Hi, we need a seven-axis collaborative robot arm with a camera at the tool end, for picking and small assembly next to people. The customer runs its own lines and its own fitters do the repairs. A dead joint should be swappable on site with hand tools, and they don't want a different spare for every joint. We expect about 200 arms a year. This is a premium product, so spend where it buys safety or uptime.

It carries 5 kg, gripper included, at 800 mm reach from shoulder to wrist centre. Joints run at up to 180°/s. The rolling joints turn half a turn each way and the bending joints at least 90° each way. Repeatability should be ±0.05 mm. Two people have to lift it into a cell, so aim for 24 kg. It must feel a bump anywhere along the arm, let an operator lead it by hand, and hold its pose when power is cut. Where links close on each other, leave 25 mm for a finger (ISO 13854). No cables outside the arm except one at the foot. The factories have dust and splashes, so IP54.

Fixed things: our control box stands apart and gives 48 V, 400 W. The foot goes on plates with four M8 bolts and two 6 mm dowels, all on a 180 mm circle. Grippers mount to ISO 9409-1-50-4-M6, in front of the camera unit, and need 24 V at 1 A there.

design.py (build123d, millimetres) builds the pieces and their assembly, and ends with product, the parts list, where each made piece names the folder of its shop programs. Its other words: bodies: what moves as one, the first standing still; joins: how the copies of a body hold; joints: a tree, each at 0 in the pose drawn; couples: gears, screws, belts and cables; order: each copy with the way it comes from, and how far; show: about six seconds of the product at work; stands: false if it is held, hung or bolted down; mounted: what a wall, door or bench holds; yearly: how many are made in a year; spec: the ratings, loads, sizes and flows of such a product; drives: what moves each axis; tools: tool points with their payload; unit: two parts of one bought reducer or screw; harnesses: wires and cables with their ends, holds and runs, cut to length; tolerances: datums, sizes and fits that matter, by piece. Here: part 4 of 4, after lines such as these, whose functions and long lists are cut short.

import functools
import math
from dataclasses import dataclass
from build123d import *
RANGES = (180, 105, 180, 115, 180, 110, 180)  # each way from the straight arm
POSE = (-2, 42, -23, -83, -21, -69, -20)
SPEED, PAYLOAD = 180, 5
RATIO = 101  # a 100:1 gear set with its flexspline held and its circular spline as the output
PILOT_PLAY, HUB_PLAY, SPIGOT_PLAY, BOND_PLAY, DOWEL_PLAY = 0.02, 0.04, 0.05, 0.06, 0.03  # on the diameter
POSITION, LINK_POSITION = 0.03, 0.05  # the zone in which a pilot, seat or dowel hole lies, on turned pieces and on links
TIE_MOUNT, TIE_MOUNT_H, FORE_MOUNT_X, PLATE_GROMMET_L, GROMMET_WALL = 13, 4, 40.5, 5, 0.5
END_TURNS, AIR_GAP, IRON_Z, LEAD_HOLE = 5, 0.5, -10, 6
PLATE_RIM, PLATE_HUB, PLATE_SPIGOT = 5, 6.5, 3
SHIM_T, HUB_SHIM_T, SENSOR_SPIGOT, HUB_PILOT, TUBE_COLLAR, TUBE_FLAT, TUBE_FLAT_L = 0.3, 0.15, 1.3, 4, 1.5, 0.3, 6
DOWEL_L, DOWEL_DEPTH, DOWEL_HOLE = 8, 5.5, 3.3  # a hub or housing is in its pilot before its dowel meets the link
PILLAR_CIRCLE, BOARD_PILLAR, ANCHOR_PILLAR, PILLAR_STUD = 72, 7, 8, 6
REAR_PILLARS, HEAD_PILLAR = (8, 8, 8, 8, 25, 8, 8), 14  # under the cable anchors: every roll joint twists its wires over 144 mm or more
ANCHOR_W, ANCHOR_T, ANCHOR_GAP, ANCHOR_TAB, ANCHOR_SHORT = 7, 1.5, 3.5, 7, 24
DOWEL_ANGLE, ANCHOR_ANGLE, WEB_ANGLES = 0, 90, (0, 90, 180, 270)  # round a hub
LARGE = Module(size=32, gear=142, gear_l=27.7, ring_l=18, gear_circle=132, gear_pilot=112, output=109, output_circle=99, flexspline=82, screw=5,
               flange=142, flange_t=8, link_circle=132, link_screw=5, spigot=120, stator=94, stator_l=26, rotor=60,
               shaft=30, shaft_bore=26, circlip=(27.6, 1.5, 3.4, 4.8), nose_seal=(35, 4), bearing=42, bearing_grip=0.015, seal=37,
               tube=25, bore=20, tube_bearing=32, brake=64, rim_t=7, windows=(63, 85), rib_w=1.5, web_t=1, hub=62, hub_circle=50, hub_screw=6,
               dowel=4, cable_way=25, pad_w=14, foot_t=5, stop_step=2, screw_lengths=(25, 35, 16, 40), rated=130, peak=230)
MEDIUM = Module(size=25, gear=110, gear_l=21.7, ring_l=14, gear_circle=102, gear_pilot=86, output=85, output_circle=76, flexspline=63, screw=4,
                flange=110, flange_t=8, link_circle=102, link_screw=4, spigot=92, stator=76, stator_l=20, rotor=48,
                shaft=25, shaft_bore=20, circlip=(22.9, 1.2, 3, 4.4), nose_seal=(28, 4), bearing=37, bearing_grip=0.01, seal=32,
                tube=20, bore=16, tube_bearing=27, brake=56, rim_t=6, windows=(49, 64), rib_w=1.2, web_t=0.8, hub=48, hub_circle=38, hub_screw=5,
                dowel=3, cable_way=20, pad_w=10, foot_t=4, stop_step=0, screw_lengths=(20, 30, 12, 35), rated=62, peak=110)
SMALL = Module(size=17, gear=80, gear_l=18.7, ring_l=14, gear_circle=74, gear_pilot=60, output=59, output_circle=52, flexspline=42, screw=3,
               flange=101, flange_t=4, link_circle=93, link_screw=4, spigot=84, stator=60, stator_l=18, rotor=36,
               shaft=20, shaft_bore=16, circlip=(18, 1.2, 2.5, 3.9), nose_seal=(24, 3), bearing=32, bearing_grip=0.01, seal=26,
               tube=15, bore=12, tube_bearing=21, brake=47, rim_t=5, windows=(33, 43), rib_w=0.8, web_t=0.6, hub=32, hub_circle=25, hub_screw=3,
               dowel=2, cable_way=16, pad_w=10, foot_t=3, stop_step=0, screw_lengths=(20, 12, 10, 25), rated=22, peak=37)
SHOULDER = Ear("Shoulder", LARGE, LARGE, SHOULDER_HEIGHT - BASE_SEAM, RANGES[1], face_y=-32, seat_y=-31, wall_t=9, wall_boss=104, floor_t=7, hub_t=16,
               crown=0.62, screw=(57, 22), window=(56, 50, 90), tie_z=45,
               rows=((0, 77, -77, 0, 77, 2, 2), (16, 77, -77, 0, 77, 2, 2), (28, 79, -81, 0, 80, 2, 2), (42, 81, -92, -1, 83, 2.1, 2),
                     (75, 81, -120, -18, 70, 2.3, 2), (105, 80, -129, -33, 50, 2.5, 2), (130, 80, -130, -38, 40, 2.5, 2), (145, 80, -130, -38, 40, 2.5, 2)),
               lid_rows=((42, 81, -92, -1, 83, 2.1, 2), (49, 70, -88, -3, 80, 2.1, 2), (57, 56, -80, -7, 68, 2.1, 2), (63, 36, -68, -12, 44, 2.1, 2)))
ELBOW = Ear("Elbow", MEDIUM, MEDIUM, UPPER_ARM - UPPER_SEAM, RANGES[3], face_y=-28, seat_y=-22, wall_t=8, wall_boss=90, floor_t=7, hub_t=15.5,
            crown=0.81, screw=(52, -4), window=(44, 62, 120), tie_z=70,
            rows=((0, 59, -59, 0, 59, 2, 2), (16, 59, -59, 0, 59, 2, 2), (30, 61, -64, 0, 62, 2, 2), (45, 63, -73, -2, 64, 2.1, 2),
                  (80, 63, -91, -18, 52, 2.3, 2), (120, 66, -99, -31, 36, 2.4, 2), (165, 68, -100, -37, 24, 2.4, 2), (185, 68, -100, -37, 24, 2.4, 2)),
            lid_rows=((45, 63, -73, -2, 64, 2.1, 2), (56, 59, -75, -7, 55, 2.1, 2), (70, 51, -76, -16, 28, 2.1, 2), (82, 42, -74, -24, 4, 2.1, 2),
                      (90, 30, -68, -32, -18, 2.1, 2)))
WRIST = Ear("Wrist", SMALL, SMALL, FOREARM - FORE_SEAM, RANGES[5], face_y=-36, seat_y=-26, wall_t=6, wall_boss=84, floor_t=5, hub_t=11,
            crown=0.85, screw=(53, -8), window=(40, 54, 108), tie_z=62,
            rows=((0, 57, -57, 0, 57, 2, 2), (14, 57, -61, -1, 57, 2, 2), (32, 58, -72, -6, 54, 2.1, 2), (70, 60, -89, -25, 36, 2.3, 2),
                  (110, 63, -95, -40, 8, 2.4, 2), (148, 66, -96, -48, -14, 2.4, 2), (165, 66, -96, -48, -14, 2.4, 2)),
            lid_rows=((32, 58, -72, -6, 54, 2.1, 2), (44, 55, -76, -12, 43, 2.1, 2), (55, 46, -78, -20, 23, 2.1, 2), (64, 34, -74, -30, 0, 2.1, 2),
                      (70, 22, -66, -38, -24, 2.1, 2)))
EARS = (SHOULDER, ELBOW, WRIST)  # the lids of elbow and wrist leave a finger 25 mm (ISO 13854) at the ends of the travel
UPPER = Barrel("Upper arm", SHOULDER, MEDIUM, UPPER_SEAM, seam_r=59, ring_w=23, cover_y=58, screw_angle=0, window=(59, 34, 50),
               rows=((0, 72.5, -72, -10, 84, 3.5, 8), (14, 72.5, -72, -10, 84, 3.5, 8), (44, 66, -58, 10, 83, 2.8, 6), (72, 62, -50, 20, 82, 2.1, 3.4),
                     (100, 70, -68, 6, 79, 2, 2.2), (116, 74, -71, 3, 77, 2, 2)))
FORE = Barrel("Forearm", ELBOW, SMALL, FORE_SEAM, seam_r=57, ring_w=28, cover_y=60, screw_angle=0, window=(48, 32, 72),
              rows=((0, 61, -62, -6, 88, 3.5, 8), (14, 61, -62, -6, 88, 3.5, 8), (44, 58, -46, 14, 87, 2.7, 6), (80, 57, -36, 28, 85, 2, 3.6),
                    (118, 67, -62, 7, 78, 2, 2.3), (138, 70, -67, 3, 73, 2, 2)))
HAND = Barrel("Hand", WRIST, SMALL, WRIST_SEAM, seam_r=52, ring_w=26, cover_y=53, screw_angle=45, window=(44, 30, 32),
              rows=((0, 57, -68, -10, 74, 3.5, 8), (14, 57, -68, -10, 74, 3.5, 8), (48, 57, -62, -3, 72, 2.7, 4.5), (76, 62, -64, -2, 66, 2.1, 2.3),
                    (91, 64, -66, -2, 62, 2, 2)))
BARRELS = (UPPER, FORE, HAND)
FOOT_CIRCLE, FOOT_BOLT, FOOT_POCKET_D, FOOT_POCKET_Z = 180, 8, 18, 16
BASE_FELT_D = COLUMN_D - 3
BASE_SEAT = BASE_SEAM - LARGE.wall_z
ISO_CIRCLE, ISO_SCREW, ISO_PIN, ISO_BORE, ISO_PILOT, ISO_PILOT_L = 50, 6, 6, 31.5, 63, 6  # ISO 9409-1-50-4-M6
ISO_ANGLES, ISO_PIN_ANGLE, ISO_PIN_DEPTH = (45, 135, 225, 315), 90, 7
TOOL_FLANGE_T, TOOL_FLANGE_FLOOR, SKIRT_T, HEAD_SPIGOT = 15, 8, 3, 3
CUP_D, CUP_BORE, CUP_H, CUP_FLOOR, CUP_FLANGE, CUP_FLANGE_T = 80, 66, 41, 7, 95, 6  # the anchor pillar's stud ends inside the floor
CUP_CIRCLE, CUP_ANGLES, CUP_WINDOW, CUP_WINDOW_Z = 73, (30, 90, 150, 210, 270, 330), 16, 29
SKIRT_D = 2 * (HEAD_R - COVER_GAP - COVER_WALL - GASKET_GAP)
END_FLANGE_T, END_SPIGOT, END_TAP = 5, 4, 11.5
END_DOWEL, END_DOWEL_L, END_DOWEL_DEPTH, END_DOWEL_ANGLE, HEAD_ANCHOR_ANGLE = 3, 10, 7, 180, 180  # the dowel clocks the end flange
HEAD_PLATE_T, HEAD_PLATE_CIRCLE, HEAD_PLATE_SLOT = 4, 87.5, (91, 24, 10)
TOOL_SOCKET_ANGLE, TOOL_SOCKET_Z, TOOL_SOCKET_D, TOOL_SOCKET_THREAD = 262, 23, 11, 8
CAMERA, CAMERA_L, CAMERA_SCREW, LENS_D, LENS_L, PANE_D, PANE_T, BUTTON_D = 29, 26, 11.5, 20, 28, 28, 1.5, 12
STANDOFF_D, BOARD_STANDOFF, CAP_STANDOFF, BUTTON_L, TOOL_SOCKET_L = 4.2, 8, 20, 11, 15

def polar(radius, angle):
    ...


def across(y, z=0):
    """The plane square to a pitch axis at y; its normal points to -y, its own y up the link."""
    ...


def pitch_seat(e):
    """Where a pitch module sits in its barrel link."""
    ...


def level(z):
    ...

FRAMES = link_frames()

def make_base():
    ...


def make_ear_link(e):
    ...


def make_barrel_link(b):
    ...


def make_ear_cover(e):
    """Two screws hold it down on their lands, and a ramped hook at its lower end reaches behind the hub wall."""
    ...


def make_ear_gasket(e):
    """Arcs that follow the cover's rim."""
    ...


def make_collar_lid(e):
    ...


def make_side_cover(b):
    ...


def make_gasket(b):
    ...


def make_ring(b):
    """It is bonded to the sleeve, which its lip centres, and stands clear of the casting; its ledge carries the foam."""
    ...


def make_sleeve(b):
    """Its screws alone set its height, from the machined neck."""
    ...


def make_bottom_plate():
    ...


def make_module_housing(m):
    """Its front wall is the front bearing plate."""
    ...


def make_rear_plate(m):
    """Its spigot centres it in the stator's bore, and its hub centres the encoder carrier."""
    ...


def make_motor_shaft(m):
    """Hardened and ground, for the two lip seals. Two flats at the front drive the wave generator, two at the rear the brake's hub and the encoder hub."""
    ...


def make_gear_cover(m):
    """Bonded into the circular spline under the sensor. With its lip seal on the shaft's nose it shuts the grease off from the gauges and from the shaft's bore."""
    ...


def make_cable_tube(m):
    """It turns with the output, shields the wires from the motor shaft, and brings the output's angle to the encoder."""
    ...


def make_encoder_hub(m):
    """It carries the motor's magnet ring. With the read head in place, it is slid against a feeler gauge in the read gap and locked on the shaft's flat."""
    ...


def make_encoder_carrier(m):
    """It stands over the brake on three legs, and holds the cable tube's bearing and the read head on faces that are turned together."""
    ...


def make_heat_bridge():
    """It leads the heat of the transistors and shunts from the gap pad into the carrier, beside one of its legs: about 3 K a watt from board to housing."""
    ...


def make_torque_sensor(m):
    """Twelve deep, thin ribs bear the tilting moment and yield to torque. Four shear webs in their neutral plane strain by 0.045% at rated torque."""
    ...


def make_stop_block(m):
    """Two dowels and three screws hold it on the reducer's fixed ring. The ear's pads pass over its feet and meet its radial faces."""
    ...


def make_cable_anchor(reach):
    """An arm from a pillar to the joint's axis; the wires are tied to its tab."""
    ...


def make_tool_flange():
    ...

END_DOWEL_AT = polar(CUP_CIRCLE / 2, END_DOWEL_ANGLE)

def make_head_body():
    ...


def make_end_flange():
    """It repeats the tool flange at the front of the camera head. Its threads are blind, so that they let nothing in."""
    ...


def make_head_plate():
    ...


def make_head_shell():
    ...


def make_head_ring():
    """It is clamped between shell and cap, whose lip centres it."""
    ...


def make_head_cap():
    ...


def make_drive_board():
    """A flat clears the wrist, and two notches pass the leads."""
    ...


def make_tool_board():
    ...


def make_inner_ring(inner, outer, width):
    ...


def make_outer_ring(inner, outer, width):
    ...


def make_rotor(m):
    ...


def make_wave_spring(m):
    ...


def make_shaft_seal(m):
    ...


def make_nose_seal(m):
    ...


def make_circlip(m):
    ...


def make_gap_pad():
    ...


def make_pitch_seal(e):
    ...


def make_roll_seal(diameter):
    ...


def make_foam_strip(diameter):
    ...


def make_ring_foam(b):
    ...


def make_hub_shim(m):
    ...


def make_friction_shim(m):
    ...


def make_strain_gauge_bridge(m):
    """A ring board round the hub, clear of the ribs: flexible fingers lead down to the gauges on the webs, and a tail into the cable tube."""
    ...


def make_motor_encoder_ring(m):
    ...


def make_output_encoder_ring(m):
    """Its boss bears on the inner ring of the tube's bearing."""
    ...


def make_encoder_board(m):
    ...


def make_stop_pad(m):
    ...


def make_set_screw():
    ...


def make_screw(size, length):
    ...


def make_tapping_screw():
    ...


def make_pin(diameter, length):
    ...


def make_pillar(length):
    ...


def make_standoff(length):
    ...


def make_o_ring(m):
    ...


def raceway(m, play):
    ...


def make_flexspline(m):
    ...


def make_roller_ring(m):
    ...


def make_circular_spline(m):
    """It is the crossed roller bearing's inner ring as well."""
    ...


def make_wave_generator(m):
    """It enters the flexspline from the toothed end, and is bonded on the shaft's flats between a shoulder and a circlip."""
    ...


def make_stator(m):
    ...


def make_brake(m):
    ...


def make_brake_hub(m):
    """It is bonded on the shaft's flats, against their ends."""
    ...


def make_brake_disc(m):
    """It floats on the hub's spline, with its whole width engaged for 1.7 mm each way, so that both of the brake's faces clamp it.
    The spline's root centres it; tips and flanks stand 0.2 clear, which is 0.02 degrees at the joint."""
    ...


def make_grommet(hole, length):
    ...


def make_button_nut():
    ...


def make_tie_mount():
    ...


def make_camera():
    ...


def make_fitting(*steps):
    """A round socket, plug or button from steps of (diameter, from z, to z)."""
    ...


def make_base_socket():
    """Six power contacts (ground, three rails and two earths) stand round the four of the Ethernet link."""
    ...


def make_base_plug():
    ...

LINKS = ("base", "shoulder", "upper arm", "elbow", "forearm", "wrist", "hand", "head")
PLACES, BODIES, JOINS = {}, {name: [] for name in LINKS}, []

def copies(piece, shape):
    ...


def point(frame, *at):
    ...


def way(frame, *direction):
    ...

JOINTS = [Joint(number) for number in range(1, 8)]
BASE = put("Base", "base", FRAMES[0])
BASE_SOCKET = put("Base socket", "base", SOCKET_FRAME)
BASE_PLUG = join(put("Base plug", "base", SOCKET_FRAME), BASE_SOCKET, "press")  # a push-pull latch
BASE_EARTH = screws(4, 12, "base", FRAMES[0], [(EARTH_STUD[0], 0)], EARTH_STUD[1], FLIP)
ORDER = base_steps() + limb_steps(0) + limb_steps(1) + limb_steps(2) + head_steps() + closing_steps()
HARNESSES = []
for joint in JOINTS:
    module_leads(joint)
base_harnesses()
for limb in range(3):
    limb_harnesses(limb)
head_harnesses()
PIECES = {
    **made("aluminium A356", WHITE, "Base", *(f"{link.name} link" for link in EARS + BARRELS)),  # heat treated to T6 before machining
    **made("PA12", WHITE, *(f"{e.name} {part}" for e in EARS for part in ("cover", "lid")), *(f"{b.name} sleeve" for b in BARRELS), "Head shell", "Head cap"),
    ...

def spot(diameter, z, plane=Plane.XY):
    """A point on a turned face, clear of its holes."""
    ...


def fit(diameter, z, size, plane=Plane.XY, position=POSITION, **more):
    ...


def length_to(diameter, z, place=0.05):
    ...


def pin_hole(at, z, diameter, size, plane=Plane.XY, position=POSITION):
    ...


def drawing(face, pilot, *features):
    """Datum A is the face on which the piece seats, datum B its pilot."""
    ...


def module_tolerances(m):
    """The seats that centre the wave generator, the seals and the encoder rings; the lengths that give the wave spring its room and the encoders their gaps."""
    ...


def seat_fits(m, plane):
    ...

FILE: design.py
def hub_fits(m, plane):
    return fit(m.hub, 2, "H7", plane, LINK_POSITION), pin_hole(polar(m.hub_circle / 2, DOWEL_ANGLE), HUB_PILOT + 2, m.dowel + DOWEL_PLAY, "H7", plane, LINK_POSITION)


def iso_fits(z):
    """ISO 9409-1-50-4-M6."""
    return fit(ISO_BORE, z - 2, "H7"), fit(ISO_PILOT, z - 2, "h8"), pin_hole(polar(ISO_CIRCLE / 2, ISO_PIN_ANGLE), z - 2, ISO_PIN, "H7")


def link_tolerances():
    """Pilots and dowels, by which a module or a flange goes back where it was calibrated."""
    face = END_FLANGE_T + ISO_PILOT_L
    return {"Base": drawing(spot(LARGE.link_circle, BASE_SEAT), *seat_fits(LARGE, level(BASE_SEAT))),
            **{f"{e.name} link": drawing(spot(e.roll.hub_circle, HUB_PILOT), *hub_fits(e.roll, level(0)), *hub_fits(e.pitch, across(e.wall_y, e.height))) for e in EARS},
            **{f"{b.name} link": drawing(spot(b.roll.link_circle, b.seat_z), *seat_fits(b.roll, level(b.seat_z)), *seat_fits(b.pitch, pitch_seat(b.ear))) for b in BARRELS},
            "Tool flange": drawing(spot(ISO_BORE + 5, 0), *iso_fits(0), *hub_fits(SMALL, level(-TOOL_FLANGE_T))),
            "Head body": drawing(spot(ISO_BORE + 5, 0), fit(ISO_BORE - HUB_PLAY, -1, "js6"), fit(CUP_BORE, CUP_H - 2, "H7"), pin_hole(END_DOWEL_AT, CUP_H - 2, END_DOWEL, "JS7"),
                                 pin_hole(polar(ISO_CIRCLE / 2, ISO_PIN_ANGLE), 2, ISO_PIN + DOWEL_PLAY, "H7"), length_to(CUP_CIRCLE, CUP_H)),
            "End flange": drawing(spot(CUP_CIRCLE, 0), fit(CUP_BORE - HUB_PLAY, -2, "js6"), pin_hole(END_DOWEL_AT, 2, END_DOWEL + DOWEL_PLAY, "H7"), *iso_fits(face),
                                  length_to(ISO_BORE + 5, face))}


def move(seconds, *angles):
    return {"move": {j.name: angle - drawn for j, angle, drawn in zip(JOINTS, angles, POSE)}, "seconds": seconds}


if __name__ == "__main__":
    assembly = Compound(children=[
        *copies("Base", make_base()),  # Base
        *copies("Bottom plate", make_bottom_plate()),  # Bottom plate
        *copies("Base seal", make_roll_seal(BASE_FELT_D)),  # Base seal
        *copies("Base socket", make_base_socket()),  # Base socket
        *copies("Base plug", make_base_plug()),  # Base plug
        *copies("Shoulder link", make_ear_link(SHOULDER)),  # Shoulder link
        *copies("Shoulder cover", make_ear_cover(SHOULDER)),  # Shoulder cover
        *copies("Shoulder gasket", make_ear_gasket(SHOULDER)),  # Shoulder gasket
        *copies("Shoulder lid", make_collar_lid(SHOULDER)),  # Shoulder lid
        *copies("Shoulder seal", make_pitch_seal(SHOULDER)),  # Shoulder seal
        *copies("Upper arm link", make_barrel_link(UPPER)),  # Upper arm link
        *copies("Upper arm cover", make_side_cover(UPPER)),  # Upper arm cover
        *copies("Upper arm gasket", make_gasket(UPPER)),  # Upper arm gasket
        *copies("Upper arm ring", make_ring(UPPER)),  # Upper arm ring
        *copies("Upper arm ring foam", make_ring_foam(UPPER)),  # Upper arm ring foam
        *copies("Upper arm sleeve", make_sleeve(UPPER)),  # Upper arm sleeve
        *copies("Upper arm seal", make_roll_seal(UPPER.felt_d)),  # Upper arm seal
        *copies("Elbow link", make_ear_link(ELBOW)),  # Elbow link
        *copies("Elbow cover", make_ear_cover(ELBOW)),  # Elbow cover
        *copies("Elbow gasket", make_ear_gasket(ELBOW)),  # Elbow gasket
        *copies("Elbow lid", make_collar_lid(ELBOW)),  # Elbow lid
        *copies("Elbow seal", make_pitch_seal(ELBOW)),  # Elbow seal
        *copies("Forearm link", make_barrel_link(FORE)),  # Forearm link
        *copies("Forearm cover", make_side_cover(FORE)),  # Forearm cover
        *copies("Forearm gasket", make_gasket(FORE)),  # Forearm gasket
        *copies("Forearm ring", make_ring(FORE)),  # Forearm ring
        *copies("Forearm ring foam", make_ring_foam(FORE)),  # Forearm ring foam
        *copies("Forearm sleeve", make_sleeve(FORE)),  # Forearm sleeve
        *copies("Forearm seal", make_roll_seal(FORE.felt_d)),  # Forearm seal
        *copies("Wrist link", make_ear_link(WRIST)),  # Wrist link
        *copies("Wrist cover", make_ear_cover(WRIST)),  # Wrist cover
        *copies("Wrist gasket", make_ear_gasket(WRIST)),  # Wrist gasket
        *copies("Wrist lid", make_collar_lid(WRIST)),  # Wrist lid
        *copies("Wrist seal", make_pitch_seal(WRIST)),  # Wrist seal
        *copies("Hand link", make_barrel_link(HAND)),  # Hand link
        *copies("Hand cover", make_side_cover(HAND)),  # Hand cover
        *copies("Hand gasket", make_gasket(HAND)),  # Hand gasket
        *copies("Hand ring", make_ring(HAND)),  # Hand ring
        *copies("Hand ring foam", make_ring_foam(HAND)),  # Hand ring foam
        *copies("Hand sleeve", make_sleeve(HAND)),  # Hand sleeve
        *copies("Hand seal", make_roll_seal(HAND.felt_d)),  # Hand seal
        *copies("Module housing 32", make_module_housing(LARGE)),  # Module housing 32
        *copies("Rear plate 32", make_rear_plate(LARGE)),  # Rear plate 32
        *copies("Motor shaft 32", make_motor_shaft(LARGE)),  # Motor shaft 32
        *copies("Cable tube 32", make_cable_tube(LARGE)),  # Cable tube 32
        *copies("Encoder hub 32", make_encoder_hub(LARGE)),  # Encoder hub 32
        *copies("Encoder carrier 32", make_encoder_carrier(LARGE)),  # Encoder carrier 32
        *copies("Torque sensor 32", make_torque_sensor(LARGE)),  # Torque sensor 32
        *copies("Flexspline 32", make_flexspline(LARGE)),  # Flexspline 32
        *copies("Crossed roller outer ring 32", make_roller_ring(LARGE)),  # Crossed roller outer ring 32
        *copies("Circular spline 32", make_circular_spline(LARGE)),  # Circular spline 32
        *copies("Wave generator 32", make_wave_generator(LARGE)),  # Wave generator 32
        *copies("Circlip 32", make_circlip(LARGE)),  # Circlip 32
        *copies("Gear cover 32", make_gear_cover(LARGE)),  # Gear cover 32
        *copies("Nose seal 32", make_nose_seal(LARGE)),  # Nose seal 32
        *copies("Stator 32", make_stator(LARGE)),  # Stator 32
        *copies("Rotor 32", make_rotor(LARGE)),  # Rotor 32
        *copies("Brake 32", make_brake(LARGE)),  # Brake 32
        *copies("Brake disc 32", make_brake_disc(LARGE)),  # Brake disc 32
        *copies("Brake hub 32", make_brake_hub(LARGE)),  # Brake hub 32
        *copies("Shaft bearing outer ring 32", make_outer_ring(*LARGE.shaft_bearing)),  # Shaft bearing outer ring 32
        *copies("Shaft bearing inner ring 32", make_inner_ring(*LARGE.shaft_bearing)),  # Shaft bearing inner ring 32
        *copies("Tube bearing outer ring 32", make_outer_ring(*LARGE.thin_bearing)),  # Tube bearing outer ring 32
        *copies("Tube bearing inner ring 32", make_inner_ring(*LARGE.thin_bearing)),  # Tube bearing inner ring 32
        *copies("Wave spring 32", make_wave_spring(LARGE)),  # Wave spring 32
        *copies("Shaft seal 32", make_shaft_seal(LARGE)),  # Shaft seal 32
        *copies("O-ring 32", make_o_ring(LARGE)),  # O-ring 32
        *copies("Friction shim 32", make_friction_shim(LARGE)),  # Friction shim 32
        *copies("Strain gauge bridge 32", make_strain_gauge_bridge(LARGE)),  # Strain gauge bridge 32
        *copies("Motor encoder ring 32", make_motor_encoder_ring(LARGE)),  # Motor encoder ring 32
        *copies("Output encoder ring 32", make_output_encoder_ring(LARGE)),  # Output encoder ring 32
        *copies("Encoder board 32", make_encoder_board(LARGE)),  # Encoder board 32
        *copies("Stop block 32", make_stop_block(LARGE)),  # Stop block 32
        *copies("Stop pad 32", make_stop_pad(LARGE)),  # Stop pad 32
        *copies("Hub shim 32", make_hub_shim(LARGE)),  # Hub shim 32
        *copies("Drive board 32", make_drive_board()),  # Drive board 32
        *copies("Dowel 32", make_pin(LARGE.dowel, DOWEL_L)),  # Dowel 32
        *copies("Module housing 25", make_module_housing(MEDIUM)),  # Module housing 25
        *copies("Rear plate 25", make_rear_plate(MEDIUM)),  # Rear plate 25
        *copies("Motor shaft 25", make_motor_shaft(MEDIUM)),  # Motor shaft 25
        *copies("Cable tube 25", make_cable_tube(MEDIUM)),  # Cable tube 25
        *copies("Encoder hub 25", make_encoder_hub(MEDIUM)),  # Encoder hub 25
        *copies("Encoder carrier 25", make_encoder_carrier(MEDIUM)),  # Encoder carrier 25
        *copies("Torque sensor 25", make_torque_sensor(MEDIUM)),  # Torque sensor 25
        *copies("Flexspline 25", make_flexspline(MEDIUM)),  # Flexspline 25
        *copies("Crossed roller outer ring 25", make_roller_ring(MEDIUM)),  # Crossed roller outer ring 25
        *copies("Circular spline 25", make_circular_spline(MEDIUM)),  # Circular spline 25
        *copies("Wave generator 25", make_wave_generator(MEDIUM)),  # Wave generator 25
        *copies("Circlip 25", make_circlip(MEDIUM)),  # Circlip 25
        *copies("Gear cover 25", make_gear_cover(MEDIUM)),  # Gear cover 25
        *copies("Nose seal 25", make_nose_seal(MEDIUM)),  # Nose seal 25
        *copies("Stator 25", make_stator(MEDIUM)),  # Stator 25
        *copies("Rotor 25", make_rotor(MEDIUM)),  # Rotor 25
        *copies("Brake 25", make_brake(MEDIUM)),  # Brake 25
        *copies("Brake disc 25", make_brake_disc(MEDIUM)),  # Brake disc 25
        *copies("Brake hub 25", make_brake_hub(MEDIUM)),  # Brake hub 25
        *copies("Shaft bearing outer ring 25", make_outer_ring(*MEDIUM.shaft_bearing)),  # Shaft bearing outer ring 25
        *copies("Shaft bearing inner ring 25", make_inner_ring(*MEDIUM.shaft_bearing)),  # Shaft bearing inner ring 25
        *copies("Tube bearing outer ring 25", make_outer_ring(*MEDIUM.thin_bearing)),  # Tube bearing outer ring 25
        *copies("Tube bearing inner ring 25", make_inner_ring(*MEDIUM.thin_bearing)),  # Tube bearing inner ring 25
        *copies("Wave spring 25", make_wave_spring(MEDIUM)),  # Wave spring 25
        *copies("Shaft seal 25", make_shaft_seal(MEDIUM)),  # Shaft seal 25
        *copies("O-ring 25", make_o_ring(MEDIUM)),  # O-ring 25
        *copies("Friction shim 25", make_friction_shim(MEDIUM)),  # Friction shim 25
        *copies("Strain gauge bridge 25", make_strain_gauge_bridge(MEDIUM)),  # Strain gauge bridge 25
        *copies("Motor encoder ring 25", make_motor_encoder_ring(MEDIUM)),  # Motor encoder ring 25
        *copies("Output encoder ring 25", make_output_encoder_ring(MEDIUM)),  # Output encoder ring 25
        *copies("Encoder board 25", make_encoder_board(MEDIUM)),  # Encoder board 25
        *copies("Stop block 25", make_stop_block(MEDIUM)),  # Stop block 25
        *copies("Stop pad 25", make_stop_pad(MEDIUM)),  # Stop pad 25
        *copies("Hub shim 25", make_hub_shim(MEDIUM)),  # Hub shim 25
        *copies("Drive board 25", make_drive_board()),  # Drive board 25
        *copies("Dowel 25", make_pin(MEDIUM.dowel, DOWEL_L)),  # Dowel 25
        *copies("Module housing 17", make_module_housing(SMALL)),  # Module housing 17
        *copies("Rear plate 17", make_rear_plate(SMALL)),  # Rear plate 17
        *copies("Motor shaft 17", make_motor_shaft(SMALL)),  # Motor shaft 17
        *copies("Cable tube 17", make_cable_tube(SMALL)),  # Cable tube 17
        *copies("Encoder hub 17", make_encoder_hub(SMALL)),  # Encoder hub 17
        *copies("Encoder carrier 17", make_encoder_carrier(SMALL)),  # Encoder carrier 17
        *copies("Torque sensor 17", make_torque_sensor(SMALL)),  # Torque sensor 17
        *copies("Flexspline 17", make_flexspline(SMALL)),  # Flexspline 17
        *copies("Crossed roller outer ring 17", make_roller_ring(SMALL)),  # Crossed roller outer ring 17
        *copies("Circular spline 17", make_circular_spline(SMALL)),  # Circular spline 17
        *copies("Wave generator 17", make_wave_generator(SMALL)),  # Wave generator 17
        *copies("Circlip 17", make_circlip(SMALL)),  # Circlip 17
        *copies("Gear cover 17", make_gear_cover(SMALL)),  # Gear cover 17
        *copies("Nose seal 17", make_nose_seal(SMALL)),  # Nose seal 17
        *copies("Stator 17", make_stator(SMALL)),  # Stator 17
        *copies("Rotor 17", make_rotor(SMALL)),  # Rotor 17
        *copies("Brake 17", make_brake(SMALL)),  # Brake 17
        *copies("Brake disc 17", make_brake_disc(SMALL)),  # Brake disc 17
        *copies("Brake hub 17", make_brake_hub(SMALL)),  # Brake hub 17
        *copies("Shaft bearing outer ring 17", make_outer_ring(*SMALL.shaft_bearing)),  # Shaft bearing outer ring 17
        *copies("Shaft bearing inner ring 17", make_inner_ring(*SMALL.shaft_bearing)),  # Shaft bearing inner ring 17
        *copies("Tube bearing outer ring 17", make_outer_ring(*SMALL.thin_bearing)),  # Tube bearing outer ring 17
        *copies("Tube bearing inner ring 17", make_inner_ring(*SMALL.thin_bearing)),  # Tube bearing inner ring 17
        *copies("Wave spring 17", make_wave_spring(SMALL)),  # Wave spring 17
        *copies("Shaft seal 17", make_shaft_seal(SMALL)),  # Shaft seal 17
        *copies("O-ring 17", make_o_ring(SMALL)),  # O-ring 17
        *copies("Friction shim 17", make_friction_shim(SMALL)),  # Friction shim 17
        *copies("Strain gauge bridge 17", make_strain_gauge_bridge(SMALL)),  # Strain gauge bridge 17
        *copies("Motor encoder ring 17", make_motor_encoder_ring(SMALL)),  # Motor encoder ring 17
        *copies("Output encoder ring 17", make_output_encoder_ring(SMALL)),  # Output encoder ring 17
        *copies("Encoder board 17", make_encoder_board(SMALL)),  # Encoder board 17
        *copies("Stop block 17", make_stop_block(SMALL)),  # Stop block 17
        *copies("Stop pad 17", make_stop_pad(SMALL)),  # Stop pad 17
        *copies("Hub shim 17", make_hub_shim(SMALL)),  # Hub shim 17
        *copies("Drive board 17", make_drive_board()),  # Drive board 17
        *copies("Dowel 17", make_pin(SMALL.dowel, DOWEL_L)),  # Dowel 17
        *copies("Cable anchor", make_cable_anchor(PILLAR_CIRCLE / 2)),  # Cable anchor
        *copies("Tool flange", make_tool_flange()),  # Tool flange
        *copies("Head body", make_head_body()),  # Head body
        *copies("End flange", make_end_flange()),  # End flange
        *copies("Head plate", make_head_plate()),  # Head plate
        *copies("Head shell", make_head_shell()),  # Head shell
        *copies("Head ring", make_head_ring()),  # Head ring
        *copies("Head cap", make_head_cap()),  # Head cap
        *copies("Tool board", make_tool_board()),  # Tool board
        *copies("Camera", make_camera()),  # Camera
        *copies("Camera window", make_fitting((PANE_D, 0, PANE_T))),  # Camera window
        *copies("Guide button", make_fitting((BUTTON_D, -BUTTON_L, 0), (BUTTON_D + 3, 0, 1), (BUTTON_D - 2, 1, 2))),  # Guide button
        *copies("Tool socket", make_fitting((TOOL_SOCKET_THREAD, -6, 0), (TOOL_SOCKET_D, 0, TOOL_SOCKET_L))),  # Tool socket
        *copies("Board standoff", make_standoff(BOARD_STANDOFF)),  # Board standoff
        *copies("Cap standoff", make_standoff(CAP_STANDOFF)),  # Cap standoff
        *copies("Shell screw", make_tapping_screw()),  # Shell screw
        *copies("Flange dowel", make_pin(ISO_PIN, 12)),  # Flange dowel
        *copies("End flange dowel", make_pin(END_DOWEL, END_DOWEL_L)),  # End flange dowel
        *copies("Board pillar", make_pillar(BOARD_PILLAR)),  # Board pillar
        *copies("Anchor pillar", make_pillar(ANCHOR_PILLAR)),  # Anchor pillar
        *copies("Long anchor pillar", make_pillar(max(REAR_PILLARS))),  # Long anchor pillar
        *copies("Head anchor pillar", make_pillar(HEAD_PILLAR)),  # Head anchor pillar
        *copies("Heat bridge", make_heat_bridge()),  # Heat bridge
        *copies("Gap pad", make_gap_pad()),  # Gap pad
        *copies("Short cable anchor", make_cable_anchor(ANCHOR_SHORT)),  # Short cable anchor
        *copies("Tie mount", make_tie_mount()),  # Tie mount
        *copies("Button nut", make_button_nut()),  # Button nut
        *copies("Lead grommet", make_grommet(LEAD_HOLE, PLATE_HUB)),  # Lead grommet
        *copies("Set screw, thread lock", make_set_screw()),  # Set screw, thread lock
        *copies("Plate grommet", make_grommet(HEAD_PLATE_SLOT[2], PLATE_GROMMET_L)),  # Plate grommet
        *copies("Skirt seal", make_foam_strip(SKIRT_D)),  # Skirt seal
        *copies("Cap seal", make_foam_strip(CUP_D)),  # Cap seal
        *copies("Screw M2x6, thread lock", make_screw(2, 6)),  # Screw M2x6, thread lock
        *copies("Screw M3x6, thread lock", make_screw(3, 6)),  # Screw M3x6, thread lock
        *copies("Screw M3x8, thread lock", make_screw(3, 8)),  # Screw M3x8, thread lock
        *copies("Screw M3x10, thread lock", make_screw(3, 10)),  # Screw M3x10, thread lock
        *copies("Screw M3x16, thread lock", make_screw(3, 16)),  # Screw M3x16, thread lock
        *copies("Screw M3x20, thread lock", make_screw(3, 20)),  # Screw M3x20, thread lock
        *copies("Screw M3x25, thread lock", make_screw(3, 25)),  # Screw M3x25, thread lock
        *copies("Screw M3x30, thread lock", make_screw(3, 30)),  # Screw M3x30, thread lock
        *copies("Screw M4x12, thread lock", make_screw(4, 12)),  # Screw M4x12, thread lock
        *copies("Screw M4x20, thread lock", make_screw(4, 20)),  # Screw M4x20, thread lock
        *copies("Screw M4x30, thread lock", make_screw(4, 30)),  # Screw M4x30, thread lock
        *copies("Screw M4x35, thread lock", make_screw(4, 35)),  # Screw M4x35, thread lock
        *copies("Screw M5x16, thread lock", make_screw(5, 16)),  # Screw M5x16, thread lock
        *copies("Screw M5x25, thread lock", make_screw(5, 25)),  # Screw M5x25, thread lock
        *copies("Screw M5x35, thread lock", make_screw(5, 35)),  # Screw M5x35, thread lock
        *copies("Screw M5x40, thread lock", make_screw(5, 40)),  # Screw M5x40, thread lock
        *copies("Screw M6x20, thread lock", make_screw(6, 20)),  # Screw M6x20, thread lock
        *copies("Screw M6x25, thread lock", make_screw(6, 25)),  # Screw M6x25, thread lock
    ])

product = {
    "name": "Seven-axis collaborative robot arm",
    "yearly": 200,
    "pieces": PIECES,
    "bodies": BODIES,
    "joins": JOINS,
    # The ranges are the controller's. The pitch joints meet their pads just beyond them. The roll joints have no stop: their drives count turns
    # on the logic rail, through a stop too, and keep the count in FRAM while the brakes hold the arm without power.
    "joints": [{"name": j.name, "type": "hinge", "on": LINKS[k], "moves": LINKS[k + 1], "at": point(j.case_frame, 0, 0, raceway(j.m, 0)[1][1]),
                "axis": way(j.case_frame, 0, 0, -1 if j.pitch else 1), "range": [-RANGES[k] - POSE[k], RANGES[k] - POSE[k]]} for k, j in enumerate(JOINTS)]
    + [{"name": j.spinning, "type": "hinge", "on": j.case, "moves": j.spinning, "at": point(j.case_frame, 0, 0, 0), "axis": way(j.case_frame, 0, 0, 1)} for j in JOINTS],
    "couples": [{"follows": j.spinning, "drive": j.name, "ratio": RATIO, "between": [j.cam, j.spline], "unit": True} for j in JOINTS],
    "drives": [{"joint": j.name, "by": [j.stator, j.rotor], "rated": j.m.rated, "peak": j.m.peak, "speed": SPEED, "brake": True} for j in JOINTS],
    "tools": [{"on": "End flange-1", "at": point(FRAMES[7], 0, 0, CUP_H + END_FLANGE_T + ISO_PILOT_L), "payload_kg": PAYLOAD}],
    "harnesses": HARNESSES,
    "order": ORDER,
    "tolerances": module_tolerances(LARGE) | module_tolerances(MEDIUM) | module_tolerances(SMALL) | link_tolerances(),
    "show": [move(1.4, -85, 25, 0, 75, 0, 80, -95), move(0.7, -85, 42, 0, 88, 0, 50, -95), move(0.7, -85, 25, 0, 75, 0, 80, -95),
             move(1.4, 5, 25, 0, 75, 0, 80, 95), move(0.7, 5, 42, 0, 88, 0, 50, 95), move(1, -35, 45, 55, 80, -36, 72, 60), move(1.4, *POSE)],
    "stands": False,
    "mounted": [BASE],
    "spec": {"grams": 24000, "volts": 48, "watts": 400, "ip": 54,
             "mates": [["End flange-1", f"PCD {ISO_CIRCLE}"], [BASE, f"PCD {FOOT_CIRCLE}"]]},
}
